**Kick-off: 5 t trackless transfer cart**

Fabrication plants keep asking us for a way to move long welded frames between halls without rails or trailing cables. We will build a battery-powered, operator-controlled trackless transfer cart, about 40 a year.

**Load.** The payload is 5,000 kg. Customers' set-down stands fix three crosswise bearing faces, each 1,500 mm long and 100 mm wide, at 2,530 mm pitch. A load may rest on all three, on two neighbours or on the middle one alone. Slings need at least 70 mm of free height under it. Any opening cover in the deck must bear a quarter of the payload on one 100 x 100 mm foot, in case a load is set down wrongly.

**Travel.** It must do 25 m/min on flat indoor concrete, turn within a 10.5 m circle, and run for 3 h at full load. Nothing but the wheels may hang lower than 40 mm above the floor.

**Size.** At most 6.2 m long and 2.25 m wide, with the bearing faces no higher than 700 mm. The customers' service cranes lift 3.2 t, and must be able to lift the empty cart.

**People.** They share the aisles. The cart must stop for someone in its path, stop within 300 mm from full speed and load, give light and sound warning at both ends, and have an emergency stop within reach at each end.

**Power and service.** Existing chargers give 48 V DC at up to 50 A. Battery ventilation follows EN 62485. Battery exchange and access to the controls must be possible with the cart on its wheels. Halls are dusty, at 5 to 40 °C.

**Making it.** We are a general steel fabricator with cutting, forming, welding, machining and painting in house. Regular suppliers cover castings, forgings, gears, grinding, plastics, rubber, electronics and drive components.

---

## What the loads do to four wheels

I allow 2,750 kg for the empty cart, so it rolls at 7,750 kg. The worst cases come from uneven loading:

- **Middle and far bearing faces loaded.** About 87% of the payload goes to the far axle. With some 1,600 kg of cart, each wheel there carries (4,330 + 1,600) / 2 = 3.0 t.
- **Near and middle faces loaded.** The near wheels carry about 2.6 t each in straight travel. The far wheels keep only about 12.5 kN each for grip.
- **Middle face alone.** This bends the frame most.

## Turning 5.5 m of deck in a 10.5 m circle

| Choice | Option | Verdict |
|---|---|---|
| Steering | Steered axle, 4.15 m wheelbase | At 60° of lock the outer corner still sweeps 5.7 m radius; 5.25 m is allowed |
| | Drive axle amidships, castors at both ends | Tighter, but six wheels on a rigid frame can unload the drive wheels; needs suspension |
| | **Two drive wheels at one end, two castors at the other** | Turns about the middle of the drive axle; the near-end corners sweep √(4.6² + 1.0²) = 4.7 m |
| Wheel support | Wheel overhung on a 50 mm gearbox shaft | 29.4 kN at 100 mm gives 240 MPa of rotating bending |
| | **Own shaft between two bearings** | 111 MPa at the keyway from the same load; the gearbox carries no cart weight |
| Battery | Lithium pack | Lighter, but the mass limit doesn't need it, and its management must be matched to the chargers |
| | **24 lead-acid cells, 2 V, 250 Ah** | 48 V; their weight sits low, between the axles |

The drive axle stands at y = 1,850 mm from mid-length, and the castor swivels at y = -2,300.

## A frame with room for wheels inside it

Four channels, 200 x 75 x 9, run lengthwise. Each side pair leaves a 610 mm bay for castor, battery and drive. With 5 t on the middle bar, the bending moment is 49 kN × 2.30 × 1.85 / 4.15 = 50 kN m. Shared evenly, that is 75 MPa in each channel, or about 93 MPa with the cart's own weight; the payload bends them about 5 mm (PL³/48EI). The middle bar stands mainly on the inner pair. If these two took all the payload, they would see about 168 MPa and bend 10 mm.

Cross beams tie the channels at nine stations. In the outer bays they are sawn channel. The middle ones are folded from 6 mm sheet, because their ends must be coped under the inner beams' flanges. Short 200 x 100 x 10 hollow beams carry the inner drive bearings.

The deck is 8 mm plate. Three hollow bars, 100 wide and 80 high, form the bearing faces at 630 mm. Each battery hatch has three ribs, 30 x 15. If one rib with its strip of plate takes a whole 12.3 kN foot, it sees about 180 MPa. Bare 8 mm plate would yield. The channel under the hatch's inboard edge, taking the foot alone, sees 157 MPa.

## Torque: rolling is easy, swinging the castors isn't

Each 2.2 kW motor gives 14 N m. Through 64.75:1 at 90% that is 816 N m at the wheel. At 23.2 rpm a 350 mm wheel runs 25 m/min.

| Demand on each drive wheel | N m |
|---|---|
| Straight: 3% rolling resistance and 0.15 m/s² | 301 |
| Turning on the spot, steady (estimate) | 560 |
| Speeding up that turn (estimate) | 820 |
| Swinging the castors from rest, worst loading (estimate) | 990 to 1,260 |
| Available, rated / peak | 816 / 1,500 |

The last demand shapes the castors. A trail of 220 mm gives the drives a lever. Hard, crowned treads keep the contact patch small, and a crossed-roller slewing ring turns easily. From the wheel load, the ring sees up to 3.4 t × 220 mm = 7.3 kN m against its rated 22. A timed current limit allows the peak only briefly.

A torque arm holds the gearbox. At 1,500 N m and 288 mm its rubber bush takes 5.2 kN, which is 2.6 MPa. The bush can float sideways on its bolt, which absorbs welding errors.

Each drive shaft runs in two spherical roller bearings. The inner one locates; the outer one floats 2 mm each way.

## Stopping among people

Spring-applied brakes of 21 N m sit on the motor shafts. Through the gearing they give 15.5 kN at the floor, or 2.0 m/s², so the loaded cart stops in 45 mm. At a friction of 0.5, with 12.5 kN on each drive wheel, it takes about 56 mm. Brake delay of 0.08 s adds 34 mm, and 0.2 s of control reaction adds 85 mm.

A laser scanner and a sounding beacon serve each end. The logic controller's requested direction selects the active scanner field, so the cart can back away from an obstacle. Brake-release levers have switches that prevent driving with a brake held open.

Each end has a stop button in either half of its skirt, and the two are wired in series. One alone can't be reached from the other corner, and a second at that corner would still leave the near end's middle 930 mm from a button. So the second sits 500 mm from the centre line, and nobody at an end stands more than (985 + 500) / 2 = 743 mm to the side of one.

In a turn on the spot, full wheel speed would swing the near corners at 0.417 / 0.825 × 4.7 = 2.4 m/s. The logic controller therefore holds every corner to 25 m/min, so 90° takes about 18 s, and the safety relay's motion monitor stops a turn that goes a tenth faster. With the near and middle faces loaded, I estimate an inertia of 75 t m² about the middle of the drive axle. Two drive wheels with 6.25 kN of grip each, 825 mm out, then stop the near corners in about 135 mm; 0.28 s of delay adds 117 mm.

## Battery and controls that come out on the shop floor

Twelve cells stand in each of two trays, whose undersides are 54 mm above the floor. At 50 mm, the full load and 3 mm of tread wear would use up the clearance; the extra 4 mm comes from a thinner sponge strip between cells and hold-down bar. Treads are replaced at 4 mm of wear, when the castors' crown is gone. The trays lift out through the hatches. Four 80 x 12 slots in each hatch vent 37 cm². At an assumed gassing current of 8 mA/Ah, twelve cells need 28 × 0.05 × 12 × 8 × 0.25 = 34 cm².

The electrical box runs out 457 mm through the far skirt on locking slides. Its cables hang in free loops and stay plugged in. Power and signal leads have separate conduits, with grommets where they cross the inner beams.

## Processes for forty carts a year

| Pieces | Material | Process | What it asks of the shape |
|---|---|---|---|
| Long, outer cross and wheel beams, load bars, ribs, pads | S235 | Sawn stock | Standard sections, square ends |
| Deck, hatches, skirts, middle cross beams, lugs, trays, brackets | S235 | Laser, some folded | Flat blanks, few bends |
| Castor seats, fork crowns and legs | S355, 25 mm | Laser, machined after welding | Ring faces and axle bores cut last |
| Bearing housings | S355, 50 mm | Flame-cut, milled | Both bores from one holding |
| Wheel cores | Cast steel | Sand-cast, turned | 3° draft, 20 mm web and rim |
| Drive shafts, castor axles | 42CrMo4 | Turned, milled; shaft seats ground | Stepped diameters |
| Caps, sleeves, spacers | C45 | Turned | Plain round profiles |
| Electrical box and lid | DC01 | Laser; tub folded | 2 mm box, 3 mm lid |
| Cooling plate | Aluminium 5052 | Laser, tapped | 8 mm for threads |
| Output board | FR4 | Etched, populated | Screwed to spacers |

Motors, gearboxes, brakes, encoders, bearings, slewing rings, slides, cells, treads and other electronics are bought. At this volume there is no case for our own versions.

## Building it, and getting back in

1. Weld the grid, deck, bars and skirts.
2. Machine the castor seats, bearing pads and torque lugs in the welded frame, so the axles line up; then paint.
3. Assemble each drive on the bench, lift it onto its dowels and bolt it up.
4. Fit slewing rings, forks and castor wheels.
5. Slide in the wired box, fit sensors and pull cables.
6. Lower the trays, plug them in last and close the hatches.
7. Test with the drive wheels raised, then loaded.

## Does it answer the brief?

| Target | Verdict |
|---|---|
| 5,000 kg on the stated faces | Frame met by calculation for a load centred and spread along the bars: at most 168 MPa against a yield of 235. Two points are open. Half the payload at each end of the middle bar, 24.5 kN × 455 mm, puts about 270 MPa in the bar alone, so it needs a cross beam squarely under it, then a test. Drive treads rated 3.0 t carry 3.0 before the cart's extra 150 kg, so they need a higher rating; castor treads rated 3.5 t carry 3.4 in a turn, even with it |
| 70 mm for slings; faces under 700 mm | Met: 80 and 630 mm |
| Foot load on covers | Met by calculation at mid-hatch: about 180 MPa, where S235 yields at 235; a foot over the vent slots to be tested |
| 25 m/min | Met: 25 |
| 10.5 m turning circle | Met in size on the spot: 9.4 m; castor swing to be tested, as the drives may slip at low grip, and so is the room for turns begun while rolling; their path must be worked out first, since 1,260 N m needed against 1,090 held predicts slip |
| 3 h at full load | Met by calculation: 1.7 kW × 3 h = about 5 of 12 kWh |
| 40 mm floor clearance | To be measured: 54 mm empty, about 47 estimated with new treads and 5 t on the middle face, and 43 at the 4 mm of tread wear allowed |
| 6.2 x 2.25 m | Met: 5.61 x 2.02 m over scanners and stop button; 2.11 m wide with like scanners on both flanks |
| 3.2 t crane | To be weighed: the drawn parts add up to about 2,900 kg (frame 1,890, drives and castors 500, battery 450, the rest 60), 150 more than I allowed, which leaves 300 for slings and spreader |
| Stop for people, within 300 mm | To be tested; about 175 mm calculated at low grip, and 250 mm at the near corners in a turn on the spot; not met at the flanks in a turn, where no scanner looks |
| Warnings and stops at both ends | Warnings met: a scanner-side beacon at each end. Stops not yet: a button is at most 743 mm to the side of anyone there, but only 480 mm above the floor, where EN ISO 13850 recommends at least 600; the buttons must go higher, clear of the load |
| 48 V, 50 A charging | Met for current: a 50 A socket behind a 63 A fuse; customers must tell us whether their chargers' curve suits sealed cells |
| EN 62485 ventilation | To be confirmed with the cell maker: 37 cm² against 34, enough for up to 8.8 mA/Ah; for traction batteries the existing chargers' current at the end of charge counts, and a higher one needs larger slots |
| Battery and controls reached on wheels | Met: 354 mm trays rise through 390 mm openings, and the 430 mm box runs out 457 mm |
| Dust, 5 to 40 °C | To be tested, above all the closed box at 40 °C; the motors are only IP44, which lets dust in, and must become IP54 |
| 40 a year | These processes suit it; the shop hours per cart are still to be added up |

I accept these weak spots, except where I name a change:

- Swinging heavily loaded castors exceeds the motors' rated torque for a second or two, and at worst needs a floor friction of nearly 0.6. At 0.5 the drives hold only 0.5 × 12.5 kN × 175 mm = about 1,090 N m each, so the logic controller begins and ends turns while the cart rolls, and after a stop in a turn starts along the same curve; the room this takes is to be tested.
- Plain deck fields, up to 855 x 610 mm clear, have no ribs and aren't rated for the foot load that the hatches take. A 12.3 kN foot may dent them but won't break through: the plate gives way at no less than 2π × 235 × 8² / 4 = about 24 kN.
- A new drive tread means taking the drive out and stripping its outer bearing.
- Slings must pass round the deck edge, so they need a spreader or edge guards.
- The scanners look out from the ends; the operator must watch the flanks in a turn. That misses the brief: both flanks need scanners too, which count only in turns. Still to be worked out are fields that reach the near corners and are more than 250 mm deep, yet spare the pendant's user and cable on the left flank; a safety relay for 26 + 4 = 30 inputs, where this one has 28; and pins for the new leads in the small plug.

The model that follows doesn't have the flank scanners yet. We can't release it for building until they are in and the changes named in the table are made.

design.py (build123d, millimetres) builds the pieces and their assembly, and ends with product, the parts list, where each made piece names the folder of its shop programs. Its other words: bodies: what moves as one, the first standing still; joins: how the copies of a body hold; joints: a tree, each at 0 in the pose drawn; stops: copies that meet at the end of a range; couples: gears, screws, belts and cables; rolls: how it runs on the floor; cables: drawn only; order: each copy with the way it comes from, and how far; show: about six seconds of the product at work; along: threaded on before the wire is fixed; carries: the load of its use; yearly: how many are made in a year; spec: the ratings, loads, sizes and flows of such a product; drives: what moves each axis; tools: tool points with their payload. Part 1 of 4:

FILE: design.py
"""Trackless transfer cart for 5 t: two driven wheels, two castors, a 48 V battery under a welded deck."""
import math

from build123d import *


# ---------------------------------------------------------------- outside
DECK_W, DECK_L, DECK_T, DECK_TOP, DECK_CORNER = 2000, 5500, 8, 550, 5
UNDER = DECK_TOP - DECK_T
OVERHANG, SKIRT_T, SKIRT_LOW, SKIRT_CORNER, SKIRT_RETURN = 15, 5, 190, 30, 100
SKIRT_X, SKIRT_Y, SKIRT_H = DECK_W / 2 - OVERHANG, DECK_L / 2 - OVERHANG, UNDER - SKIRT_LOW
END_INSIDE = SKIRT_Y - SKIRT_T
SUPPORT_L, SUPPORT_W, SUPPORT_H, SUPPORT_WALL, SUPPORT_R, SUPPORT_PITCH = 1500, 100, 80, 5, 8, 2530
LIFT_Y, LIFT_W, LIFT_H = 1500, 220, 110
LUG_T, LUG_EYE, LUG_R, LUG_X, LUG_Z = 20, 40, 40, 957, 486
ARCH_W, ARCH_TOP = 200, 290
LAMP_X, LAMP_W, LAMP_TOP, LAMP_LOW = 620, 96, 400, 256
SCAN_X, SCAN_Z, SCAN_W, SCAN_D, SCAN_H = 115, 362, 76, 62, 48  # the scanner stands right of the centre line
SCAN_T, SCAN_GAP, SCAN_VISOR, SCAN_ROOM = 4, 6, 58, 96
SCAN_FIX = [(x, 70) for x in (-24, 24)]
SCAN_FEET = [(x, SCAN_T + SCAN_GAP + SCAN_D / 2) for x in (-25, 25)]
SCAN_LEAD = 26
BEACON_Z, BEACON_IN, BEACON_PCD, HOLDER_T, HOLDER_W, HOLDER_H = 420, 75, 112, 5, 140, 60
STOP_Z, STOP_D, STOP_H, STOP_BACK, STOP_X = 480, 22, 30, 65, 880  # stop buttons at the near left and the far right corner
STOP_MID = 500  # and one in the other half of each end; at the corner itself it would leave the near end's middle 930 from a button
FLANK_Z, FLANK_D = 300, 22
FLANK = {"Reset button": 2330, "Pendant socket": 2250}  # along the left flank, near the drive axle and outside both scanners' fields
HATCH_W, HATCH_L, HATCH_R, HATCH_SEAM, HATCH_LAP = 430, 900, 30, 4, 20  # battery hatches
VENT_W, VENT_L, VENT_IN = 12, 80, 31  # their vent slots
SIDES = (1, -1)

# ---------------------------------------------------------------- axes
WHEEL_D, WHEEL_W = 350, 140
CORE_D = 290  # the largest core that the lathe swings, so the drive tread is 30 thick
TRACK, DRIVE_Y = 1650, 1850
# The castors stand close to the near end, so that each drive wheel keeps 12.5 kN with 5 t on the near and middle supports. Their long trail,
# roller rings and thin, hard, crowned treads then let the drives swing them from rest within their grip and their peak torque.
# In a turn both castors trail to one side, and the one nearer the middle takes two thirds of their load; the treads are crowned for that.
CASTOR_X, CASTOR_Y, CASTOR_D, CASTOR_CORE_D, CASTOR_CROWN, TRAIL = 600, -2300, 300, 270, 4, 220
AXLE_Z, CASTOR_Z = WHEEL_D / 2, CASTOR_D / 2
RATIO, MOTOR_NM, MOTOR_RPM, EFFICIENCY, PEAK_NM = 64.75, 14, 1500, 0.9, 1500

# ---------------------------------------------------------------- beam grid
BEAM_H, BEAM_W, BEAM_T = 200, 75, 9
BEAM_LOW = UNDER - BEAM_H
OUTER_X = SKIRT_X - SKIRT_T - BEAM_W
INNER_X = 2 * CASTOR_X - OUTER_X
BAY = OUTER_X - INNER_X
INNER_L, OUTER_L = 2 * END_INSIDE, 2 * (SKIRT_Y - SKIRT_RETURN)
CROSS_H, CROSS_W, CROSS_T, MIDDLE_T, MIDDLE_R, COPE = 140, 60, 8, 6, 8, 20
CROSS_LOW = UNDER - CROSS_H
SEAT_T, SEAT_HOLE, SEAT_DRAINS, DRAIN_D = 25, 150, 300, 8
SEAT_L = 2 * (CASTOR_Y + SUPPORT_PITCH - CROSS_W / 2)  # the castor seats reach the cross beam under the near support
WHEEL_BEAM_L, WHEEL_BEAM_W, WHEEL_BEAM_T, WHEEL_BEAM_R = 460, 100, 10, 15
PAD_L, PAD_T, PAD_HOLE, GUSSET_T, GUSSET_PITCH = 300, 36, 25, 12, 260
TRAY_X, TRAY_Y, TRAY_L, TRAY_BAY = 720, -515, 748, HATCH_L - 2 * HATCH_LAP
HATCH_X, HATCH_PAD = OUTER_X + HATCH_LAP - HATCH_W / 2, (30, 40, 15)
BEARER_X, BEARER_H, BEARER_W, BEARER_T = HATCH_X - HATCH_W / 2 + HATCH_LAP, 65, 42, 6
RIB_L, RIB_H, RIB_T, RIB_PITCH, RIB_COUNT = OUTER_X - BEARER_X - 10, 30, 15, 220, 3
# Each cross beam: where its web lies, and the way that its flanges point.
STATIONS = [(CASTOR_Y - SEAT_L / 2, -1), (CASTOR_Y + SEAT_L / 2, 1), (-LIFT_Y - CROSS_W / 2, 1),
            (TRAY_Y - TRAY_BAY / 2, -1), (TRAY_Y + TRAY_BAY / 2, 1), (830, 1),
            (DRIVE_Y - WHEEL_BEAM_L / 2, -1), (DRIVE_Y + WHEEL_BEAM_L / 2, 1), (SUPPORT_PITCH - CROSS_W / 2, 1)]
WAY_D, WAY_Z = 40, 460  # cable ways in the inner beams
BATTERY_WAY, DRIVE_WAY, BOX_WAY, END_WAY = 600, 1200, 2400, END_INSIDE - BEACON_IN
WAYS = [s * y for y in (BATTERY_WAY, DRIVE_WAY, BOX_WAY, END_WAY) for s in SIDES]
PIPE_D, PIPE_WALL, PIPE_END = 40, 2, DRIVE_Y + WHEEL_BEAM_L / 2 + CROSS_W
PIPE_Z = CROSS_LOW - PIPE_D / 2
SIGNAL_X, SIGNAL_L, SENSE_X, POWER_X, POWER_L, MOTOR_PIPE_X, SHORT_L = SCAN_X - 7, 4720, 160, 505, 2240, 565, 600

# ---------------------------------------------------------------- wheels and drive
PRESS, SLIP, BOND, GRIP_L, TREAD_CROWN, TREAD_LEAN = 0.04, 0.04, 0.1, 18, 5, 5
DRIVE_HUB, CASTOR_HUB, RIM_T, WEB_T, POCKET_DRAFT, POCKET_R = 110, 150, 20, 20, 3, 10
WHEEL_SEAT, WHEEL_KEY = 60, (18, 11, 7, 110)  # DIN 6885: width, height, depth in the shaft, length
GEAR_SEAT, GEAR_KEY, KEY_FIT = 50, (14, 9, 5.5, 140), 0.04  # keyways P9 in the shaft
ROLLER = (55, 100, 25)  # 22211: bore, outside, width
COLLAR_D, SLEEVE_D, RELIEF_D, ROLLER_SEAT = 70, 65, 52, ROLLER[0] + 0.02  # seats m6
HOUSING_T, HOUSING_D, FOOT_L, FOOT_T, FOOT_BOLTS, HOUSING_GAP, DOWEL_D = 50, 150, 280, 35, 220, 10, 12
HOUSING_TOP = BEAM_LOW - PAD_T - AXLE_Z
SEAL_OD, SEAL_W, SEAL_FIT, LIP_D, LIP_T, BEARING_DEPTH = 90, 10, 0.3, 76, 4, 32
FLOAT = 2  # the outer bearing floats this far each way; a ring locates the inner one
CAP_D, CAP_T, CAP_BOSS, CAP_H, CAP_INSIDE, CAP_ROOM, CAP_LIP, CAP_PCD = 140, 10, 100, 18, 11, 88, SLEEVE_D + 4, 120
CAP_SPIGOT = BEARING_DEPTH - ROLLER[2]
CAP_SEAL = (SLEEVE_D, 85, 8)
# Places along the shaft, from the middle of the wheel.
U_HOUSING = WHEEL_W / 2 + HOUSING_GAP
U_CAP = U_HOUSING + HOUSING_T
U_BEARING = U_CAP - BEARING_DEPTH
U_NUT = U_BEARING + ROLLER[2]
U_END, U_GEARBOX, HOLLOW_L = U_NUT + 15, 185, 210
U_TAIL = U_GEARBOX + HOLLOW_L - 3
TAIL_TAP = 32
GEAR_X = TRACK / 2 - U_GEARBOX - HOLLOW_L / 2
CASE_W, CASE_PCD, CASE_TAP, INPUT_Z, MOTOR_FACE, HOLLOW_D = 190, 142, 22, 31, 290, 70
CASE_BACK, CASE_FRONT, CASE_LOW, CASE_HIGH, CASE_WALL, CASE_SIDE = 112, 170, 108, 180, 12, 26
FLANGE_D, FLANGE_T, FLANGE_PCD, FLANGE_SPIGOT = 250, 15, 215, 180  # IEC B5, frame 100
MOTOR_D, MOTOR_L, TERMINAL_Z, TERMINAL_TOP = 180, 280, 130, 122
BRAKE_D, BRAKE_L, BRAKE_PCD, ENCODER_L, ENCODER_PCD, ENCODER_HUB = 130, 55, 112, 34, 70, 10
LEVER_FOOT, LEVER_Z, LEVER_L, LEVER_HUB, LEVER_LUG = BRAKE_D / 2 + 10, -40, 180, 20, (14, 24, 22)
SWITCH_CASE, SWITCH_OUT, SWITCH_GLAND = (22, 20, 30), 6, 8
SWITCH_TOP = LEVER_LUG[1] / 2 + SWITCH_CASE[0] + SWITCH_GLAND
ARM_T, ARM_RING, ARM_HOLE, ARM_EYE, BOSS_D, BOSS_L = 12, 180, 80, 100, 76, 58
PIVOT_D, BUSH_SLEEVE, BUSH_D, BUSH_L = 20, 34, 60, 64  # the rubber bears 2.6 MPa at the peak torque
ARM_Y, ARM_Z = WHEEL_BEAM_L / 2 + CROSS_W / 2, 125
TORQUE_LUG_T, CLEVIS = 10, BUSH_L + 6  # the bush floats on its bolt, which takes up the errors of welding
PIVOT_L, PIVOT_THREAD = CLEVIS + 2 * TORQUE_LUG_T, 27
END_WASHER_D, END_WASHER_T, LOCK_WASHER = 66, 15, (17, 25.4, 3.4)

# ---------------------------------------------------------------- castors
SLEW, BALL = (170, 310, 50), (50, 110, 27)  # slewing ring, 6310
SLEW_Z, SLEW_STEP, SLEW_RACE, INNER_PCD, OUTER_PCD, SLEW_SINK, SLEW_TAP = 368, 8, 240, 200, 280, 13, 26
INNER_RING_D, OUTER_RING_BORE, SLEW_NIPPLE = SLEW_RACE - 2, SLEW_RACE + 2, (SLEW[2] - SLEW_STEP) / 2
PILOT_T, PILOT_PLAY, CROWN_T, CROWN_DRAINS = 2, 0.2, 25, 80
CROWN_Z, SEAT_Z = SLEW_Z + PILOT_T - CROWN_T, SLEW_Z + SLEW[2] - PILOT_T
LEG_T, LEG_TOP, LEG_R, FORK_W, FORK_PLAY = 25, 200, 55, 156, 1.2
SPACER_D, RING_GROOVE, RING_T = 62, 114, 4
KEEPER_T, KEEPER_W, KEEPER_L, KEEPER_BOLTS, KEEPER_BITE, AXLE_END = 8, 30, 90, 56, 7, 16
KEEPER_Z = BALL[0] / 2 - KEEPER_BITE + KEEPER_W / 2 + 0.5  # clear of the slot's floor, so that the legs take the load

# ---------------------------------------------------------------- battery: all above the trays' lower edge
CELL_X, CELL_Y, CELL_H, CELL_GAP, CELL_ROW, POST_X, POST_D, POST_H = 171, 122, 330, 1, 6, 42, 20, 12
CELL_PITCH, ROW_X = CELL_Y + CELL_GAP, (CELL_X + CELL_GAP) / 2
TRAY_T, TRAY_W, TRAY_FLANGE, FLANGE_W, MAT_T, TRAY_DRAIN_D = 4, 346, 50, 300, 4, 12
HANGER_W, HANGER_L, HANGER_T, HANGER_X, HANGER_END = 50, 100, 15, 120, 20
TRAY_TOP, CELL_SUNK = CROSS_LOW + TRAY_T, 14
TRAY_H = TRAY_T + MAT_T + CELL_H + CELL_SUNK
TRAY_BOLT_Y = TRAY_L / 2 + 26
BAR_W, BAR_WALL, BAR_L, SPONGE_T = 30, 3, 840, 20
BOOT_D, LINK_T, LUG_REACH, LUG_H = 26, 3, 30, 20
CONNECTOR_Y, CONNECTOR_W, CONNECTOR_H, CONNECTOR_L, TRAY_PLUG_L, CONNECTOR_POLES = 95, 80, 48, 120, 70, 40
CONNECTOR_NOSE, CONNECTOR_SCREWS, CONNECTOR_SINK = (64, 30, 30), (50, 100), 10

# ---------------------------------------------------------------- electrical box
BOX_X, BOX_Z, BOX_FRONT, BOX_W, BOX_L, BOX_H, BOX_T, BOX_RIM = CASTOR_X, 212, 2725, 480, 430, 168, 2, 25
BOX_Y = BOX_FRONT - BOX_L / 2
TUB_L = BOX_L - 2 * BOX_T
OPENING_W, OPENING_TOP = 550, 400
# Telescopic slides; their places are measured from the middle of the box's floor.
SLIDE_L, SLIDE_H, SLIDE_T, SLIDE_TRAVEL, SLIDE_Z, SLIDE_FRONT, SLIDE_WALL, SLIDE_TAB = 610, 76, 19, 457, 50, 210, 4, 10
RUNNER_SCREWS = [(y, 0) for y in (-170, 0, 170)]
STRAP_T, STRAP_W, STRAP_R, STRAP_H, STRAP_HOLE, STRAP_PITCH, STRAP_DROP = 6, 60, 8, 200, 8, 270, 12
BRACKET_Y, BRACKET_L, BRACKET_H, BRACKET_FOOT, BOX_BOLT_X = -45, STRAP_PITCH + STRAP_W, 105, 50, 225
BRACKET_X = BOX_W / 2 + SLIDE_T
SLIDE_SCREWS = [(a * STRAP_PITCH / 2, b * 14) for a in SIDES for b in SIDES]
COOLER_W, COOLER_L, COOLER_T = 420, 400, 8
COOLER_TOP = BOX_T + COOLER_T
BOX_BOLTS = [(a * BOX_BOLT_X, BRACKET_Y + b * STRAP_PITCH / 2) for a in SIDES for b in SIDES]
STUDS = [(x, y) for x in (-195, 195) for y in (-190, 190)]
LID_SCREWS = [(x, y) for x in (-226, 226) for y in (-180, 0, 180)]
LID_T, GASKET_T, LID_GAP = 3, 3, 2
ROW_Z, LOW_ROW_Z, HANDLE_PITCH, WHIP_L = 120, 45, 140, 173
# The front panel: place, barrel diameter.
PANEL = {"Battery gauge": (-190, ROW_Z, 52), "Key switch": (-126, ROW_Z, 22), "Mode selector": (-62, ROW_Z, 22),
         "Charging socket": (30, ROW_Z, 52), "Isolator": (102, ROW_Z, 52), "Stop button": (195, ROW_Z, STOP_D), "Antenna": (-150, LOW_ROW_Z, 22)}
BARRELS = {**{name: d for name, (_, _, d) in PANEL.items()}, **dict.fromkeys(FLANK, FLANK_D)}
# The rear panel has three plugs, of which none fits another's socket: place, thread, across flats, length with the plug.
PORTS = {"Small": (-180, 40, 46, 60), "Battery": (195, 50, 58, 70), "Large": (105, 58, 66, 70)}
SOCKET_BACK, GLAND = 8, (16, 8, 20, 22)  # thread, bore, across flats, length
# From these clips the cables hang to the plugs in free loops of 390 and more, which unroll as the box is drawn out; it then needs 350.
LOOP_CLIPS = {"Small": (350, BOX_WAY), "Large": (635, BOX_WAY), "Battery": (650, BOX_WAY + 55)}
# Units on the cooling plate: places, then width, depth and height of the case.
UNITS = {"Motor controller": ([(92, -135), (92, -15)], (150, 104, 58)), "Contactor": ([(158, 110)], (70, 56, 66)), "Fuse block": ([(48, 72)], (90, 56, 40)),
         "Converter": ([(-110, -150)], (130, 70, 42)), "Receiver": ([(-20, 160)], (90, 56, 36)), "Precharge resistor": ([(95, 165)], (50, 28, 16))}
EAR = 14
RAIL_AT, RAIL_L, RAIL_SCREWS = (-111, 70), 195, 180
PLC_W, RELAY_W, CLAMP_W = 90, 67.5, 6
PLC_X = RAIL_AT[0] - RELAY_W / 2
RELAY_X = PLC_X + (PLC_W + RELAY_W) / 2
BOARD_AT, BOARD_W, BOARD_L, BOARD_T, BOARD_R, SPACER_H = (-110, -48), 110, 80, 1.6, 3, 10
BOARD_HOLES = [(x, y) for x in (-50, 50) for y in (-35, 35)]
BOARD_PLUGS = {"supply": (-28, 31), "inputs": (20, 31), "right brake": (-30, -31), "left brake": (-10, -31), "near beacon": (10, -31), "far beacon": (30, -31)}

# ---------------------------------------------------------------- standard parts
CLEAR = {3: 3.4, 4: 4.5, 5: 5.5, 6: 6.6, 8: 9, 10: 11, 12: 13.5, 16: 17.5}
PITCH = {3: 0.5, 4: 0.7, 5: 0.8, 6: 1, 8: 1.25, 10: 1.5, 12: 1.75, 16: 2}
HEXAGON = {5: (8, 3.5), 6: (10, 4), 8: (13, 5.3), 10: (16, 6.4), 12: (18, 7.5), 16: (24, 10)}  # ISO 4017: across flats, head
SOCKET = {3: (5.5, 2.5), 4: (7, 3), 5: (8.5, 4), 6: (10, 5), 8: (13, 6), 12: (18, 10)}  # ISO 4762: head, key
SUNK_HEAD = 17.92  # ISO 10642 M8
WASHER = {6: (6.4, 12, 1.6), 12: (13, 24, 2.5), 16: (17, 30, 3)}  # ISO 7089
LOCK_NUT = {5: (4.7, 6.2), 12: (10.8, 14.4), 16: (14.8, 19.6)}  # ISO 7040: hexagon, overall
SHAFT_NUT = (55, 75, 13)  # KMK 11
UP = (Align.CENTER, Align.CENTER, Align.MIN)
DOWN = (Align.CENTER, Align.CENTER, Align.MAX)


def ring_of(pcd, count, start=0):
    return [(pcd / 2 * math.cos(a), pcd / 2 * math.sin(a)) for a in (math.radians(start + 360 * k / count) for k in range(count))]


def square_of(side):
    return [(x * side / 2, y * side / 2) for x in SIDES for y in SIDES]


def half_section(*corners):
    """The half section of a round piece: each corner is diameter, height and, where it has one, a chamfer."""
    spots, points = [Vector(c[0] / 2, c[1]) for c in corners], []
    for k, (corner, here) in enumerate(zip(corners, spots)):
        near = (spots[k - 1], spots[(k + 1) % len(spots)])
        points += [here + (other - here).normalized() * corner[2] for other in near] if len(corner) > 2 else [here]
    with BuildSketch(Plane.XZ) as section:
        with BuildLine():
            Polyline(*points, close=True)
        make_face()
    return section.sketch


def folded(plane, t, radius, *middle):
    """The section of a sheet that is folded along its middle line, with that inside radius."""
    with BuildSketch(plane) as section:
        with BuildLine():
            FilletPolyline(*middle, radius=radius + t / 2)
        trace(line_width=t)
    return section.sketch


def circles(plane, places, d):
    with BuildSketch(plane) as holes:
        with Locations(*places):
            Circle(d / 2)
    return holes.sketch


def channel(height, flange, wall):
    with BuildSketch() as section:
        Rectangle(height, flange, align=(Align.CENTER, Align.MIN))
        with Locations((0, wall)):
            Rectangle(height - 2 * wall, flange, align=(Align.CENTER, Align.MIN), mode=Mode.SUBTRACT)
    return section.sketch


def tube(bore, outside):
    with BuildSketch() as section:
        Circle(outside / 2)
        Circle(bore / 2, mode=Mode.SUBTRACT)
    return section.sketch


def keyway(bore, key):
    """The keyway of a hub, toward +Y."""
    with BuildSketch() as section:
        Rectangle(key[0], bore / 2 + key[1] - key[2] + 0.4, align=(Align.CENTER, Align.MIN))
    return section.sketch


# ================================================================ frame
HATCH_SCREWS = [(a * (OUTER_X - HATCH_X - HATCH_PAD[0] / 2), b * (TRAY_BAY - HATCH_PAD[1]) / 2) for a in SIDES for b in SIDES]
HATCH_RIBS = [(0, (k - (RIB_COUNT - 1) / 2) * RIB_PITCH) for k in range(RIB_COUNT)]
SEAT_BOLTS, CROWN_BOLTS = ring_of(INNER_PCD, 12, 15), ring_of(OUTER_PCD, 8, 22.5)


def make_deck():
    with BuildPart() as deck:
        with BuildSketch():
            RectangleRounded(DECK_W, DECK_L, DECK_CORNER)
            with Locations(*[(s * HATCH_X, TRAY_Y) for s in SIDES]):
                RectangleRounded(HATCH_W + 2 * HATCH_SEAM, HATCH_L + 2 * HATCH_SEAM, HATCH_R + HATCH_SEAM, mode=Mode.SUBTRACT)
        extrude(amount=DECK_T)
    return deck.part


def make_hatch():
    """Lies flush on four beams. Each field between its ribs has a slot beside the tray; these take lifting hooks, and vent the battery by 37 cm2."""
    with BuildPart() as hatch:
        with BuildSketch():
            RectangleRounded(HATCH_W, HATCH_L, HATCH_R)
            with Locations((VENT_IN - HATCH_W / 2, 0)), GridLocations(0, RIB_PITCH, 1, RIB_COUNT + 1):
                SlotOverall(VENT_L, VENT_W, rotation=90, mode=Mode.SUBTRACT)
        extrude(amount=DECK_T)
        with Locations(*[(x, y, DECK_T) for x, y in HATCH_SCREWS]):
            CounterSinkHole(CLEAR[8] / 2, SUNK_HEAD / 2, counter_sink_angle=90)
    return hatch.part


def make_hatch_rib():
    """Flat bar on edge, welded across the hatch's underside."""
    with BuildPart() as rib:
        Box(RIB_L, RIB_T, RIB_H, align=UP)
    return rib.part


def make_hatch_bearer():
    """Carries the hatch's inboard edge and the deck's edge beside it; the battery cables pass under it."""
    with BuildPart() as bearer:
        extrude(channel(BEARER_H, BEARER_W, BEARER_T), amount=TRAY_BAY / 2, both=True)
    return bearer.part


def make_hatch_pad():
    with BuildPart() as pad:
        Box(*HATCH_PAD, align=UP)
        Cylinder(4, HATCH_PAD[2], align=UP, mode=Mode.SUBTRACT)
    return pad.part


def make_inner_beam():
    with BuildPart() as beam:
        extrude(channel(BEAM_H, BEAM_W, BEAM_T), amount=INNER_L / 2, both=True)
        extrude(circles(Plane.XZ, [(WAY_Z - BEAM_LOW - BEAM_H / 2, y) for y in WAYS], WAY_D), amount=-BEAM_T, mode=Mode.SUBTRACT)
    return beam.part


def make_outer_beam():
    with BuildPart() as beam:
        extrude(channel(BEAM_H, BEAM_W, BEAM_T), amount=OUTER_L / 2, both=True)
    return beam.part


def make_wheel_beam():
    with BuildPart() as beam:
        with BuildSketch():
            RectangleRounded(BEAM_H, WHEEL_BEAM_W, WHEEL_BEAM_R)
            RectangleRounded(BEAM_H - 2 * WHEEL_BEAM_T, WHEEL_BEAM_W - 2 * WHEEL_BEAM_T, WHEEL_BEAM_R - WHEEL_BEAM_T, mode=Mode.SUBTRACT)
        extrude(amount=WHEEL_BEAM_L / 2, both=True)
    return beam.part


def make_outer_cross_beam():
    with BuildPart() as beam:
        extrude(channel(CROSS_H, CROSS_W, CROSS_T), amount=BAY / 2, both=True)
    return beam.part


def make_middle_cross_beam():
    """Folded, and coped at both ends to pass under the inner beams' top flanges."""
    side = CROSS_H / 2 - MIDDLE_T / 2
    with BuildPart() as beam:
        extrude(folded(Plane.XY, MIDDLE_T, MIDDLE_R, (-side, CROSS_W), (-side, MIDDLE_T / 2), (side, MIDDLE_T / 2), (side, CROSS_W)), amount=INNER_X - BEAM_T,
                both=True)
        with Locations(*[(CROSS_H / 2, 0, s * INNER_X) for s in SIDES]):
            Box(2 * COPE, 3 * CROSS_W, 2 * (BEAM_W + 1), mode=Mode.SUBTRACT)
    return beam.part


def make_castor_seat():
    """A spot face in its underside centres the slewing ring."""
    with BuildPart() as seat:
        with BuildSketch():
            Rectangle(BAY, SEAT_L)
            Circle(SEAT_HOLE / 2, mode=Mode.SUBTRACT)
        extrude(amount=SEAT_T)
        Cylinder((INNER_RING_D + PILOT_PLAY) / 2, PILOT_T, align=UP, mode=Mode.SUBTRACT)
        extrude(circles(Plane.XY, SEAT_BOLTS, 12), amount=SEAT_T, mode=Mode.SUBTRACT)
        extrude(circles(Plane.XY, square_of(SEAT_DRAINS), DRAIN_D), amount=SEAT_T, mode=Mode.SUBTRACT)
    return seat.part


def make_bearing_pad():
    """All four are faced, tapped and reamed in one setting of the welded frame, so that both axles lie in line."""
    bolts = [(s * FOOT_BOLTS / 2, 0) for s in SIDES]
    with BuildPart() as pad:
        Box(PAD_L, HOUSING_T, PAD_T, align=UP)
        extrude(circles(Plane.XY, bolts, 16), amount=PAD_HOLE, mode=Mode.SUBTRACT)
        extrude(circles(Plane.XY, bolts, 14), amount=PAD_HOLE + 4, mode=Mode.SUBTRACT)
        extrude(circles(Plane.XY, [(0, 0)], DOWEL_D), amount=PAD_HOLE, mode=Mode.SUBTRACT)
    return pad.part


def make_wheel_gusset():
    """Ties wheel beam, outer beam and deck together, before and behind the wheel."""
    with BuildPart() as gusset:
        with BuildSketch() as outline:
            Rectangle(2 * U_HOUSING, BEAM_H, align=(Align.CENTER, Align.MIN))
            chamfer(outline.vertices().group_by(Axis.Y)[-1], 10)
        extrude(amount=GUSSET_T)
    return gusset.part


def make_hanger_pad():
    """Welded under a cross beam; the battery tray's flange rests on the end that stands out."""
    with BuildPart() as pad:
        with Locations((0, HANGER_L / 2 - HANGER_END)):
            Box(HANGER_W, HANGER_L, HANGER_T, align=UP)
        Cylinder(6, HANGER_T, align=UP, mode=Mode.SUBTRACT)
    return pad.part


def make_lifting_lug():
    """Fills the outer beam between its flanges; the eye stands in the skirt's recess, under the deck's unbroken edge, where slings take edge guards."""
    eye = (LUG_X - OUTER_X - BEAM_T, LUG_Z - BEAM_LOW - BEAM_T)
    with BuildPart() as lug:
        with BuildSketch() as outline:
            Rectangle(BEAM_W - BEAM_T - 6, BEAM_H - 2 * BEAM_T, align=Align.MIN)
            chamfer(outline.vertices().group_by(Axis.X)[0], 10)
            with Locations(eye):
                Circle(LUG_R)
                Circle(LUG_EYE / 2, mode=Mode.SUBTRACT)
        extrude(amount=LUG_T)
    return lug.part


def make_torque_lug():
    with BuildPart() as lug:
        with BuildSketch():
            Rectangle(CROSS_W, CROSS_LOW - AXLE_Z - ARM_Z, align=(Align.CENTER, Align.MIN))
            Circle(CROSS_W / 2)
            Circle(PIVOT_D / 2, mode=Mode.SUBTRACT)
        extrude(amount=TORQUE_LUG_T)
    return lug.part


def end_skirt(far):
    """Its face lies on y = 0 and looks toward -Y; both ends wrap round the corners."""
    x, y = SKIRT_X - SKIRT_T / 2, SKIRT_T / 2
    lamp_mid = LAMP_LOW + LAMP_W / 2
    with BuildPart() as skirt:
        extrude(folded(Plane.XY, SKIRT_T, SKIRT_CORNER - SKIRT_T, (-x, SKIRT_RETURN), (-x, y), (x, y), (x, SKIRT_RETURN)), amount=SKIRT_H, dir=(0, 0, 1))
        with BuildSketch(Plane.XZ):
            with Locations((LAMP_X, lamp_mid - SKIRT_LOW)):
                Circle(LAMP_W / 2)
                Rectangle(LAMP_W, LAMP_TOP - lamp_mid, align=(Align.CENTER, Align.MIN))
            with Locations((SCAN_X, SCAN_Z + SCAN_LEAD - SKIRT_LOW)):
                Circle(GLAND[0] / 2)
            with Locations(*[(SCAN_X + x, SCAN_Z + z - SKIRT_LOW) for x, z in SCAN_FIX]):
                Circle(2.5)
            with Locations((STOP_MID, STOP_Z - SKIRT_LOW)):  # for the end's second stop button
                Circle((STOP_D + 0.5) / 2)
            if far:  # for the electrical box and a stop button
                with Locations((-BOX_X, 0)):
                    RectangleRounded(OPENING_W, 2 * (OPENING_TOP - SKIRT_LOW), 10)
                with Locations((-STOP_X, STOP_Z - SKIRT_LOW)):
                    Circle((STOP_D + 0.5) / 2)
        extrude(amount=-SKIRT_T, mode=Mode.SUBTRACT)
        if not far:  # for a stop button
            extrude(circles(Plane.YZ.offset(-SKIRT_X), [(STOP_BACK, STOP_Z - SKIRT_LOW)], STOP_D + 0.5), amount=SKIRT_T, mode=Mode.SUBTRACT)
    return skirt.part


def make_near_skirt():
    return end_skirt(False)


def make_far_skirt():
    return end_skirt(True)


def make_side_skirt():
    with BuildPart() as skirt:
        with BuildSketch():
            Rectangle(2 * (SKIRT_Y - SKIRT_RETURN), SKIRT_H, align=(Align.CENTER, Align.MIN))
            with Locations(*[(s * LIFT_Y, SKIRT_H) for s in SIDES]):
                RectangleRounded(LIFT_W, 2 * LIFT_H, 25, mode=Mode.SUBTRACT)
            with Locations((DRIVE_Y, ARCH_TOP - SKIRT_LOW - ARCH_W)):
                SlotOverall(2 * ARCH_W, ARCH_W, rotation=90, mode=Mode.SUBTRACT)
        extrude(amount=SKIRT_T)
    return skirt.part


def make_control_skirt():
    """The left side skirt, with holes for the reset button and the pendant socket"""
    with BuildPart() as skirt:
        add(make_side_skirt())
        extrude(circles(Plane.XY, [(y, FLANK_Z - SKIRT_LOW) for y in FLANK.values()], FLANK_D + 0.5), amount=SKIRT_T, mode=Mode.SUBTRACT)
    return skirt.part


def make_load_support():
    with BuildPart() as support:
        with BuildSketch():
            RectangleRounded(SUPPORT_W, SUPPORT_H, SUPPORT_R)
            RectangleRounded(SUPPORT_W - 2 * SUPPORT_WALL, SUPPORT_H - 2 * SUPPORT_WALL, SUPPORT_R - SUPPORT_WALL, mode=Mode.SUBTRACT)
        extrude(amount=SUPPORT_L / 2 - SUPPORT_WALL, both=True)
    return support.part


def make_support_cap():
    with BuildPart() as cap:
        with BuildSketch():
            RectangleRounded(SUPPORT_W - 4, SUPPORT_H - 4, SUPPORT_R - 2)
            with Locations((0, -SUPPORT_H / 2 + 11)):  # vent and drain
                Circle(2.5, mode=Mode.SUBTRACT)
        extrude(amount=SUPPORT_WALL)
    return cap.part


def conduit(length):
    with BuildPart() as pipe:
        extrude(tube(PIPE_D - 2 * PIPE_WALL, PIPE_D), amount=length)
    return pipe.part


def make_signal_conduit():
    return conduit(SIGNAL_L)


def make_power_conduit():
    return conduit(POWER_L)


def make_drive_conduit():
    return conduit(SHORT_L)


def make_box_strap():
    """Its oversize holes let the slide brackets be set parallel."""
    x, z = BAY / 2 - STRAP_T / 2, -STRAP_T / 2
    with BuildPart() as strap:
        extrude(folded(Plane.XZ, STRAP_T, STRAP_R, (-x, STRAP_H), (-x, z), (x, z), (x, STRAP_H)), amount=STRAP_W / 2, both=True)
        extrude(circles(Plane.XY, [(s * BOX_BOLT_X, 0) for s in SIDES], STRAP_HOLE), amount=-STRAP_T, mode=Mode.SUBTRACT)
    return strap.part


BRACKET_BOLTS = [(BOX_BOLT_X - BRACKET_X, s * STRAP_PITCH / 2) for s in SIDES]


def make_slide_bracket():
    """An angle on both straps; the slide's back lies on x = 0."""
    half = STRAP_T / 2
    with BuildPart() as bracket:
        extrude(folded(Plane.XZ, STRAP_T, STRAP_R, (-BRACKET_FOOT, half), (half, half), (half, BRACKET_H)), amount=BRACKET_L / 2, both=True)
        extrude(circles(Plane.XY, BRACKET_BOLTS, 6), amount=STRAP_T, mode=Mode.SUBTRACT)
        extrude(circles(Plane.YZ, [(y, STRAP_DROP + SLIDE_Z + z) for y, z in SLIDE_SCREWS], CLEAR[6]), amount=STRAP_T, mode=Mode.SUBTRACT)
    return bracket.part


def make_beacon_bracket():
    y, z = -BEACON_IN + HOLDER_T / 2, HOLDER_T / 2
    with BuildPart() as bracket:
        extrude(folded(Plane.YZ, HOLDER_T, HOLDER_T, (y, HOLDER_H), (y, z), (HOLDER_W / 2, z)), amount=HOLDER_W / 2, both=True)
        extrude(circles(Plane.XY, ring_of(BEACON_PCD, 3, 90), 5), amount=HOLDER_T, mode=Mode.SUBTRACT)
        Cylinder(12, HOLDER_T, align=UP, mode=Mode.SUBTRACT)
    return bracket.part


def make_scanner_bracket():
    """Shelf, back and visor in one; the back lies on y = 0, the shelf's top on z = 0."""
    half = SCAN_T / 2
    with BuildPart() as bracket:
        extrude(folded(Plane.YZ, SCAN_T, SCAN_T, (-SCAN_T - SCAN_GAP - SCAN_D, -half), (-half, -half), (-half, SCAN_ROOM + half),
                       (-SCAN_VISOR, SCAN_ROOM + half)), amount=SCAN_W / 2, both=True)
        extrude(circles(Plane.XZ, SCAN_FIX, CLEAR[5]), amount=SCAN_T, mode=Mode.SUBTRACT)
        extrude(circles(Plane.XZ, [(0, SCAN_LEAD)], 18), amount=SCAN_T, mode=Mode.SUBTRACT)
        extrude(circles(Plane.XY, [(x, -y) for x, y in SCAN_FEET], CLEAR[5]), amount=-SCAN_T, mode=Mode.SUBTRACT)
    return bracket.part


# ================================================================ wheels
def wheel_pocket(side, hub, d):
    """The ring that is cored out between hub and rim, on one side of the web."""
    lean = (WHEEL_W - WEB_T) / 2 * math.tan(math.radians(POCKET_DRAFT))
    inner, outer, floor, top = hub / 2, d / 2 - RIM_T, side * WEB_T / 2, side * WHEEL_W / 2
    with BuildSketch(Plane.XZ) as pocket:
        with BuildLine():
            Polyline((inner, top + side * 10), (inner, top), (inner + lean, floor), (outer - lean, floor), (outer, top), (outer, top + side * 10), close=True)
        make_face()
        fillet([v for v in pocket.vertices() if abs(v.Y - floor) < 0.01], POCKET_R)
    return pocket.sketch


def wheel_core(bore, hub, d):
    """The chuck grips the step on the rim while rim and bore are turned."""
    half = WHEEL_W / 2
    with BuildPart() as core:
        revolve(half_section((bore, -half, 1), (d - 2, -half, 1), (d - 2, GRIP_L - half), (d, GRIP_L - half), (d, half, 1), (bore, half, 1)), Axis.Z)
        for side in SIDES:
            revolve(wheel_pocket(side, hub, d), Axis.Z, mode=Mode.SUBTRACT)
    return core.part


def make_drive_wheel_core():
    with BuildPart() as core:
        add(wheel_core(WHEEL_SEAT, DRIVE_HUB, CORE_D))
        extrude(keyway(WHEEL_SEAT, WHEEL_KEY), amount=WHEEL_W / 2, both=True, mode=Mode.SUBTRACT)
    return core.part


def make_castor_wheel_core():
    """One bore for both bearings, which stop on two circlips."""
    with BuildPart() as core:
        add(wheel_core(BALL[1] - PRESS, CASTOR_HUB, CASTOR_CORE_D))
        with Locations(*[(0, 0, s * (WHEEL_W / 2 - BALL[2] - RING_T / 2 - 0.05)) for s in SIDES]):
            Cylinder(RING_GROOVE / 2, RING_T + 0.1, mode=Mode.SUBTRACT)
    return core.part


def crowned_tread(d, core, crown):
    """Crowned, so that it scrubs less as the cart turns."""
    half, bore, edge = WHEEL_W / 2, (core + BOND) / 2, d / 2 - crown
    with BuildPart() as tread:
        with BuildSketch(Plane.XZ) as section:
            with BuildLine():
                Polyline((edge, TREAD_LEAN - half), (bore - 1, -half), (bore - 1, GRIP_L - half - BOND), (bore, GRIP_L - half - BOND), (bore, half),
                         (edge, half - TREAD_LEAN))
                ThreePointArc((edge, half - TREAD_LEAN), (d / 2, 0), (edge, TREAD_LEAN - half))
            make_face()
            fillet(section.vertices().group_by(Axis.X)[-1], 5)
        revolve(axis=Axis.Z)
    return tread.part


def make_tread():
    return crowned_tread(WHEEL_D, CORE_D, TREAD_CROWN)


def make_castor_tread():
    return crowned_tread(CASTOR_D, CASTOR_CORE_D, CASTOR_CROWN)


# ================================================================ drive
CASE_HOLES = ring_of(CASE_PCD, 8, 22.5)
CASE_NECK = MOTOR_FACE - CASE_FRONT + CASE_WALL


def key_place(key, seat):
    """The middle of a key's underside on the shaft."""
    return (0, seat / 2 - key[2], 0 if seat == WHEEL_SEAT else -U_GEARBOX - HOLLOW_L / 2)


def make_drive_shaft():
    bore, hub = ROLLER_SEAT, WHEEL_W / 2
    with BuildPart() as shaft:
        revolve(half_section(
            (0, U_END), (ROLLER[0], U_END, 1.5), (ROLLER[0], U_NUT + 2), (RELIEF_D, U_NUT + 2), (RELIEF_D, U_NUT - 2),
            (bore, U_NUT - 2),  # thread M55 x 2 and its relief
            (bore, hub - 2), (WHEEL_SEAT, hub - 2, 1), (WHEEL_SEAT, -hub), (COLLAR_D, -hub, 1), (COLLAR_D, -U_BEARING, 1), (bore, -U_BEARING),
            (bore, 1 - U_NUT, 1), (GEAR_SEAT, 1 - U_NUT), (GEAR_SEAT, -U_TAIL, 1), (0, -U_TAIL)), Axis.Z)
        revolve(half_section((0, -U_TAIL), (16, -U_TAIL), (16, -U_TAIL + TAIL_TAP), (14, -U_TAIL + TAIL_TAP), (14, -U_TAIL + TAIL_TAP + 8),
                             (0, -U_TAIL + TAIL_TAP + 12)), Axis.Z, mode=Mode.SUBTRACT)
        for key, seat in ((WHEEL_KEY, WHEEL_SEAT), (GEAR_KEY, GEAR_SEAT)):
            with BuildSketch(Plane(key_place(key, seat), (0, 0, 1), (0, 1, 0))):
                SlotOverall(key[3], key[0] - KEY_FIT)
            extrude(amount=key[1], mode=Mode.SUBTRACT)
    return shaft.part


def spacer(bore, outside, length, lead=0.5):
    with BuildPart() as ring:
        revolve(half_section((bore, 0, lead), (outside, 0, 0.5), (outside, length, 0.5), (bore, length, lead)), Axis.Z)
    return ring.part


def make_wheel_sleeve():
    """Clamps the wheel against the shaft's collar, and carries the outer seal."""
    return spacer(ROLLER[0] + 0.1, COLLAR_D, U_BEARING - WHEEL_W / 2)


def make_gearbox_sleeve():
    """The end bolt draws the gearbox against it, and so clamps the inner bearing; it carries the cap's seal."""
    return spacer(GEAR_SEAT + 0.1, SLEEVE_D, U_GEARBOX - U_NUT)


def make_locating_ring():
    with BuildPart() as ring:
        extrude(tube(SEAL_OD, ROLLER[1] - 0.6), amount=FLOAT)
    return ring.part


def housing_outline(stock=0):
    with BuildSketch() as outline:
        Circle(HOUSING_D / 2)
        Rectangle(HOUSING_D, HOUSING_TOP, align=(Align.CENTER, Align.MIN))
        with Locations((0, HOUSING_TOP - FOOT_T)):
            Rectangle(FOOT_L, FOOT_T + stock, align=(Align.CENTER, Align.MIN))
        fillet([v for v in outline.vertices() if abs(abs(v.X) - HOUSING_D / 2) < 0.01 and v.Y > 1], 10)
    return outline.sketch


def make_bearing_housing():
    """The wheel's side lies on z = 0; the foot looks toward +Y."""
    shoulder, foot = HOUSING_T - BEARING_DEPTH - FLOAT, Plane((0, HOUSING_TOP, HOUSING_T / 2), (1, 0, 0), (0, -1, 0))
    with BuildPart() as housing:
        extrude(housing_outline(), amount=HOUSING_T)
        revolve(half_section((0, 0), (LIP_D, 0), (LIP_D, LIP_T), (SEAL_OD, LIP_T), (SEAL_OD, shoulder), (ROLLER[1], shoulder), (ROLLER[1], HOUSING_T - 1),
                             (ROLLER[1] + 2, HOUSING_T), (0, HOUSING_T)), Axis.Z, mode=Mode.SUBTRACT)
        extrude(circles(Plane.XY.offset(HOUSING_T), ring_of(CAP_PCD, 4, 45), 8), amount=-16, mode=Mode.SUBTRACT)
        extrude(circles(Plane.XY.offset(HOUSING_T), ring_of(CAP_PCD, 4, 45), 6.8), amount=-HOUSING_T, mode=Mode.SUBTRACT)
        extrude(circles(foot, [(s * FOOT_BOLTS / 2, 0) for s in SIDES], CLEAR[16]), amount=FOOT_T, mode=Mode.SUBTRACT)
        with Locations(foot.reverse()):
            CounterSinkHole((DOWEL_D + SLIP) / 2, DOWEL_D / 2 + 1, 18, 90)
        grease = Plane((HOUSING_D / 2, 0, shoulder + FLOAT + ROLLER[2] / 2), z_dir=(-1, 0, 0))
        extrude(circles(grease, [(0, 0)], 8), amount=10, mode=Mode.SUBTRACT)
        extrude(circles(grease, [(0, 0)], 7), amount=HOUSING_D / 2, mode=Mode.SUBTRACT)
    return housing.part


def bearing_cap(reach, *inside):
    """Its flange lies on z = 0; the spigot reaches toward the bearing's outer ring."""
    spigot = ROLLER[1] - SLIP
    with BuildPart() as cap:
        revolve(half_section((CAP_ROOM, -reach), (spigot, -reach, 1), (spigot, 0), (CAP_D, 0, 0.5), (CAP_D, CAP_T, 1), (CAP_BOSS, CAP_T),
                             (CAP_BOSS, CAP_H, 2), *inside), Axis.Z)
        extrude(circles(Plane.XY, ring_of(CAP_PCD, 4, 45), CLEAR[8]), amount=CAP_T, mode=Mode.SUBTRACT)
    return cap.part


def make_closed_cap():
    return bearing_cap(CAP_SPIGOT - FLOAT, (0, CAP_H), (0, CAP_INSIDE), (CAP_ROOM, CAP_INSIDE))


def make_open_cap():
    return bearing_cap(CAP_SPIGOT, (CAP_LIP, CAP_H), (CAP_LIP, CAP_INSIDE), (CAP_SEAL[1], CAP_INSIDE), (CAP_SEAL[1], 2, 1), (CAP_ROOM, 2))


def make_torque_arm():
    with BuildPart() as arm:
        with BuildSketch():
            reach, lean = math.hypot(ARM_Y, ARM_Z), math.asin((ARM_RING - ARM_EYE) / 2 / math.hypot(ARM_Y, ARM_Z))
            flank = Vector(math.sin(lean), math.cos(lean))
            ring, eye = flank * ARM_RING / 2, Vector(reach, 0) + flank * ARM_EYE / 2
            with Locations(Rot(0, 0, math.degrees(math.atan2(ARM_Z, ARM_Y)))):
                Polygon((ring.X, -ring.Y), (eye.X, -eye.Y), (eye.X, eye.Y), (ring.X, ring.Y), align=None)
            Circle(ARM_RING / 2)
            Circle(ARM_HOLE / 2, mode=Mode.SUBTRACT)
            with Locations((ARM_Y, ARM_Z)):
                Circle(ARM_EYE / 2)
                Circle(BOSS_D / 2 + 0.2, mode=Mode.SUBTRACT)
            with Locations(*CASE_HOLES):
                Circle(CLEAR[12] / 2, mode=Mode.SUBTRACT)
        extrude(amount=ARM_T)
    return arm.part


def make_arm_boss():
    """Welded into the torque arm's eye; it holds the bush over the whole length of its rubber."""
    return spacer(BUSH_D, BOSS_D, BOSS_L)


def make_arm_bush():
    inner, outer, seat = BUSH_L / 2, BOSS_L / 2, BUSH_D + 2 * PRESS
    return round_part((PIVOT_D, -inner, 0.5), (BUSH_SLEEVE, -inner, 2), (BUSH_SLEEVE, -outer), (seat, -outer, 0.5), (seat, outer, 0.5), (BUSH_SLEEVE, outer),
                      (BUSH_SLEEVE, inner, 2), (PIVOT_D, inner, 0.5))


def make_pivot_bolt():
    """A shoulder screw to ISO 7379: only its plain shank bears."""
    d, tip = PIVOT_D - 0.1, -PIVOT_L - PIVOT_THREAD
    with BuildPart() as bolt:
        revolve(half_section((0, 14), (30, 14, 1), (30, 0), (d, 0), (d, -PIVOT_L, 1), (16, -PIVOT_L), (16, tip, 1), (0, tip)), Axis.Z)
        with BuildSketch(Plane.XY.offset(14)):
            RegularPolygon(5, 6, major_radius=False)
        extrude(amount=-8, mode=Mode.SUBTRACT)
    return bolt.part


def make_end_washer():
    with BuildPart() as washer:
        extrude(tube(CLEAR[16], END_WASHER_D), amount=END_WASHER_T)
    return washer.part


def make_gearbox_case():
    """The output lies along Z; the input comes from -X."""
    face = Plane((-MOTOR_FACE, INPUT_Z, 0), (0, 1, 0), (1, 0, 0))
    middle, length, height = ((CASE_BACK - CASE_FRONT) / 2, (CASE_HIGH - CASE_LOW) / 2), CASE_BACK + CASE_FRONT, CASE_LOW + CASE_HIGH
    with BuildPart() as case:
        with BuildSketch():
            with Locations(middle):
                RectangleRounded(length, height, 45)
        extrude(amount=CASE_W / 2 - 4, both=True)
        fillet(case.edges().group_by(Axis.Z)[0] + case.edges().group_by(Axis.Z)[-1], 8)
        Cylinder(ARM_RING / 2, CASE_W)
        extrude(circles(face, [(0, 0)], 140), amount=CASE_NECK)
        extrude(circles(face, [(0, 0)], FLANGE_D), amount=FLANGE_T)
        extrude(circles(Plane((-60, CASE_HIGH, -62), z_dir=(0, 1, 0)), [(0, 0)], 18), amount=14)  # breather
        with BuildSketch():
            with Locations(middle):
                RectangleRounded(length - 2 * CASE_WALL, height - 2 * CASE_WALL, 45 - CASE_WALL)
        extrude(amount=CASE_W / 2 - CASE_SIDE, both=True, mode=Mode.SUBTRACT)
        Cylinder(HOLLOW_D / 2 + 0.05, CASE_W, mode=Mode.SUBTRACT)
        for d, depth in ((FLANGE_SPIGOT, 5), (62, 14), (50.1, CASE_NECK + 1)):
            extrude(circles(face, [(0, 0)], d), amount=depth, mode=Mode.SUBTRACT)
        extrude(circles(face, ring_of(FLANGE_PCD, 4, 45), 12), amount=FLANGE_T, mode=Mode.SUBTRACT)
        for side in SIDES:
            extrude(circles(Plane.XY.offset(side * CASE_W / 2), CASE_HOLES, 12), amount=-side * CASE_TAP, mode=Mode.SUBTRACT)
    return case.part


def make_gearbox_output():
    with BuildPart() as output:
        Cylinder(HOLLOW_D / 2, HOLLOW_L)
        Cylinder(HOLLOW_D / 2 + 6, CASE_W - 2 * CASE_SIDE - 0.1)
        with Locations((0, 0, 20.3)):  # bevel wheel
            Cylinder(90, 26, align=UP)
        revolve(half_section((0, -HOLLOW_L / 2), (GEAR_SEAT + 2, -HOLLOW_L / 2), (GEAR_SEAT, 1 - HOLLOW_L / 2), (GEAR_SEAT, HOLLOW_L / 2 - 1),
                             (GEAR_SEAT + 2, HOLLOW_L / 2), (0, HOLLOW_L / 2)), Axis.Z, mode=Mode.SUBTRACT)
        extrude(keyway(GEAR_SEAT, GEAR_KEY), amount=HOLLOW_L / 2, both=True, mode=Mode.SUBTRACT)
    return output.part


def make_gearbox_input():
    """Measured from the motor's flange, like the motor's own parts."""
    with BuildPart() as pinion:
        revolve(half_section((28, 6, 1), (60, 6), (60, 13.95), (50, 13.95), (50, CASE_NECK + 0.05), (60, CASE_NECK + 0.05), (60, CASE_NECK + 8),
                             (30, CASE_NECK + 8),
                             (30, MOTOR_FACE - 85), (40, MOTOR_FACE - 85), (40, MOTOR_FACE - 55), (0, MOTOR_FACE - 55), (0, 60), (28, 60)), Axis.Z)
        extrude(keyway(28, (8, 7, 4)), amount=60, mode=Mode.SUBTRACT)
    return pinion.part


def make_motor_stator():
    with BuildPart() as stator:
        revolve(half_section((30.1, 4), (FLANGE_SPIGOT - SLIP, 4, 1), (FLANGE_SPIGOT - SLIP, 0), (FLANGE_D, 0, 1), (FLANGE_D, -FLANGE_T, 1),
                             (MOTOR_D - 20, -FLANGE_T), (MOTOR_D - 20, -40), (MOTOR_D, -40, 3),
                             (MOTOR_D, -MOTOR_L + 20, 3), (MOTOR_D - 14, -MOTOR_L + 20), (MOTOR_D - 14, -MOTOR_L, 4), (30.1, -MOTOR_L), (30.1, -MOTOR_L + 25),
                             (112, -MOTOR_L + 25), (112, -35), (30.1, -35)), Axis.Z)
        with Locations((0, MOTOR_D / 2, -TERMINAL_Z)):
            Box(90, 36, 90)
        extrude(circles(Plane((0, TERMINAL_TOP, -TERMINAL_Z), z_dir=(0, -1, 0)), [(0, 0)], 28), amount=20)
        extrude(circles(Plane.XY, ring_of(FLANGE_PCD, 4, 45), CLEAR[12]), amount=-FLANGE_T, mode=Mode.SUBTRACT)
        extrude(circles(Plane.XY.offset(-MOTOR_L), ring_of(BRAKE_PCD, 3, 30), 6), amount=14, mode=Mode.SUBTRACT)
    return stator.part

def make_motor_rotor():
    tail = -MOTOR_L - BRAKE_L - ENCODER_L - ENCODER_HUB
    with BuildPart() as rotor:
        revolve(half_section((0, 60), (28, 60, 1), (28, 5), (30, 5), (30, -35.05), (42, -35.05), (42, -50), (110, -50, 6), (110, -195, 6), (72, -195),
                             (72, -240), (42, -240), (42, -MOTOR_L + 25.05), (30, -MOTOR_L + 25.05),
                             (30, -MOTOR_L - 2), (20, -MOTOR_L - 2), (20, -MOTOR_L - 28, 1), (12, -MOTOR_L - 28), (12, tail, 0.5), (0, tail)), Axis.Z)
        with Locations((0, 13.5, 33)):
            Box(8, 7, 44)
        with Locations((0, 9.5, -MOTOR_L - 14)):
            Box(6, 6, 20)
    return rotor.part


def make_brake_body():
    """Flange, pressure plate and coil body; the friction disc runs in the gap."""
    with BuildPart() as brake:
        revolve(half_section((42, 0), (BRAKE_D, 0), (BRAKE_D, -6), (42, -6)), Axis.Z)
        revolve(half_section((42, -16), (BRAKE_D, -16), (BRAKE_D, -23), (BRAKE_D - 6, -23), (BRAKE_D - 6, -25), (BRAKE_D, -25), (BRAKE_D, -BRAKE_L, 2),
                             (42, -BRAKE_L)), Axis.Z)
        extrude(circles(Plane.XY.offset(-6), ring_of(BRAKE_PCD, 3, 30), 12), amount=-10)
        with Locations((0, BRAKE_D / 2 + 4, -40)):  # socket
            Box(24, 16, 20)
        with Locations(*[(s * (LEVER_FOOT - LEVER_LUG[0] / 2), 0, LEVER_Z) for s in SIDES]):  # the hand release fits either side
            Box(*LEVER_LUG)
        extrude(circles(Plane.XY, ring_of(BRAKE_PCD, 3, 30), CLEAR[6]), amount=-BRAKE_L, mode=Mode.SUBTRACT)
        extrude(circles(Plane.XY.offset(-BRAKE_L), ring_of(ENCODER_PCD, 2), 3), amount=8, mode=Mode.SUBTRACT)
    return brake.part


def make_brake_lever():
    """The hand release, within reach under the skirt; it latches open, so that a dead cart can be towed by its lifting eyes."""
    with BuildPart() as lever:
        revolve(half_section((0, 0), (LEVER_HUB, 0), (LEVER_HUB, 16, 2), (12, 16), (12, LEVER_L), (0, LEVER_L)), Axis.Z)
        with Locations((0, 0, LEVER_L)):
            Sphere(16)
    return lever.part


def make_release_switch():
    """Sits on the lever's lug, with its plunger on the lever's hub. Its contact is forced open as soon as the lever leaves its rest."""
    with BuildPart() as switch:
        with Locations((LEVER_LUG[1] / 2, 0, SWITCH_OUT)):
            Box(*SWITCH_CASE, align=(Align.MIN, Align.CENTER, Align.CENTER))
        fillet(switch.edges().filter_by(Axis.X), 2)
        extrude(circles(Plane.YZ.offset(LEVER_HUB / 2), [(0, SWITCH_OUT)], 6), amount=(LEVER_LUG[1] - LEVER_HUB) / 2)
        extrude(circles(Plane.YZ.offset(SWITCH_TOP), [(0, SWITCH_OUT)], 12), amount=-SWITCH_GLAND)
    return switch.part


def make_brake_disc():
    with BuildPart() as disc:
        revolve(half_section((20, -2, 0.5), (38, -2), (38, -6.1), (96, -6.1), (96, -15.9), (38, -15.9), (38, -26), (20, -26)), Axis.Z)
        extrude(keyway(20, (6, 6, 3.5)), amount=-26, mode=Mode.SUBTRACT)
    return disc.part


def make_encoder_body():
    with BuildPart() as encoder:
        revolve(half_section((20.1, 0), (80, 0), (80, -2), (58, -2), (58, -ENCODER_L, 2), (20.1, -ENCODER_L), (20.1, -20), (46, -20), (46, -14), (20.1, -14)),
                Axis.Z)
        extrude(circles(Plane((0, 42, -ENCODER_L / 2), z_dir=(0, -1, 0)), [(0, 0)], 12), amount=15)  # socket M12
        extrude(circles(Plane.XY, ring_of(ENCODER_PCD, 2), CLEAR[3]), amount=-2, mode=Mode.SUBTRACT)
    return encoder.part


def make_encoder_shaft():
    with BuildPart() as hub:
        revolve(half_section((12, 0, 0.5), (20, 0), (20, -14.05), (44, -14.05), (44, -19.95), (20, -19.95), (20, -ENCODER_L - ENCODER_HUB),
                             (12, -ENCODER_L - ENCODER_HUB)), Axis.Z)
        extrude(circles(Plane.XZ, [(0, -ENCODER_L - ENCODER_HUB / 2)], 4), amount=ENCODER_HUB, mode=Mode.SUBTRACT)
    return hub.part


# ================================================================ castor
def make_fork_crown():
    """Faced after welding, round a spigot that centres the slewing ring."""
    with BuildPart() as crown:
        Cylinder(SLEW[1] / 2, CROWN_T - PILOT_T, align=UP)
        Cylinder((OUTER_RING_BORE - PILOT_PLAY) / 2, CROWN_T, align=UP)
        extrude(circles(Plane.XY, CROWN_BOLTS, CLEAR[12]), amount=CROWN_T, mode=Mode.SUBTRACT)
        extrude(circles(Plane.XY, ring_of(CROWN_DRAINS, 4, 45), DRAIN_D), amount=CROWN_T, mode=Mode.SUBTRACT)
    return crown.part


def make_fork_leg():
    """The axle's hole is at the origin; the top edge lies under the crown."""
    top = CROWN_Z - CASTOR_Z
    with BuildPart() as leg:
        with BuildSketch():
            front, rear = Vector(-TRAIL - LEG_TOP / 2, top), Vector(-TRAIL + LEG_TOP / 2, top)
            touch = [p.normalized().rotate(Axis.Z, way * math.degrees(math.acos(LEG_R / p.length))) * LEG_R for p, way in ((front, 1), (rear, -1))]
            Polygon(front, touch[0], touch[1], rear, align=None)
            Circle(LEG_R)
            Circle(BALL[0] / 2 + 0.1, mode=Mode.SUBTRACT)
            with Locations(*[(s * KEEPER_BOLTS / 2, KEEPER_Z) for s in SIDES]):
                Circle(5, mode=Mode.SUBTRACT)
        extrude(amount=LEG_T)
    return leg.part


def make_slewing_inner_ring():
    """With the rollers and the upper lip seal; it is bolted under the castor seat."""
    bore, _, height = SLEW
    d, rollers, mid, lip = INNER_RING_D, SLEW_RACE + 16, height / 2, height - SLEW_STEP + 0.03
    with BuildPart() as ring:
        revolve(half_section((bore, SLEW_STEP, 1), (d, SLEW_STEP), (d, mid - 8), (rollers, mid - 8, 4), (rollers, mid + 8, 4), (d, mid + 8), (d, lip),
                             (d + 12, lip), (d, lip + 4), (d, height, 0.5), (bore, height, 1)), Axis.Z)
        extrude(circles(Plane.XY, SEAT_BOLTS, CLEAR[12]), amount=height, mode=Mode.SUBTRACT)
        extrude(circles(Plane.XY, SEAT_BOLTS, 20), amount=SLEW_STEP + SLEW_SINK, mode=Mode.SUBTRACT)
    return ring.part
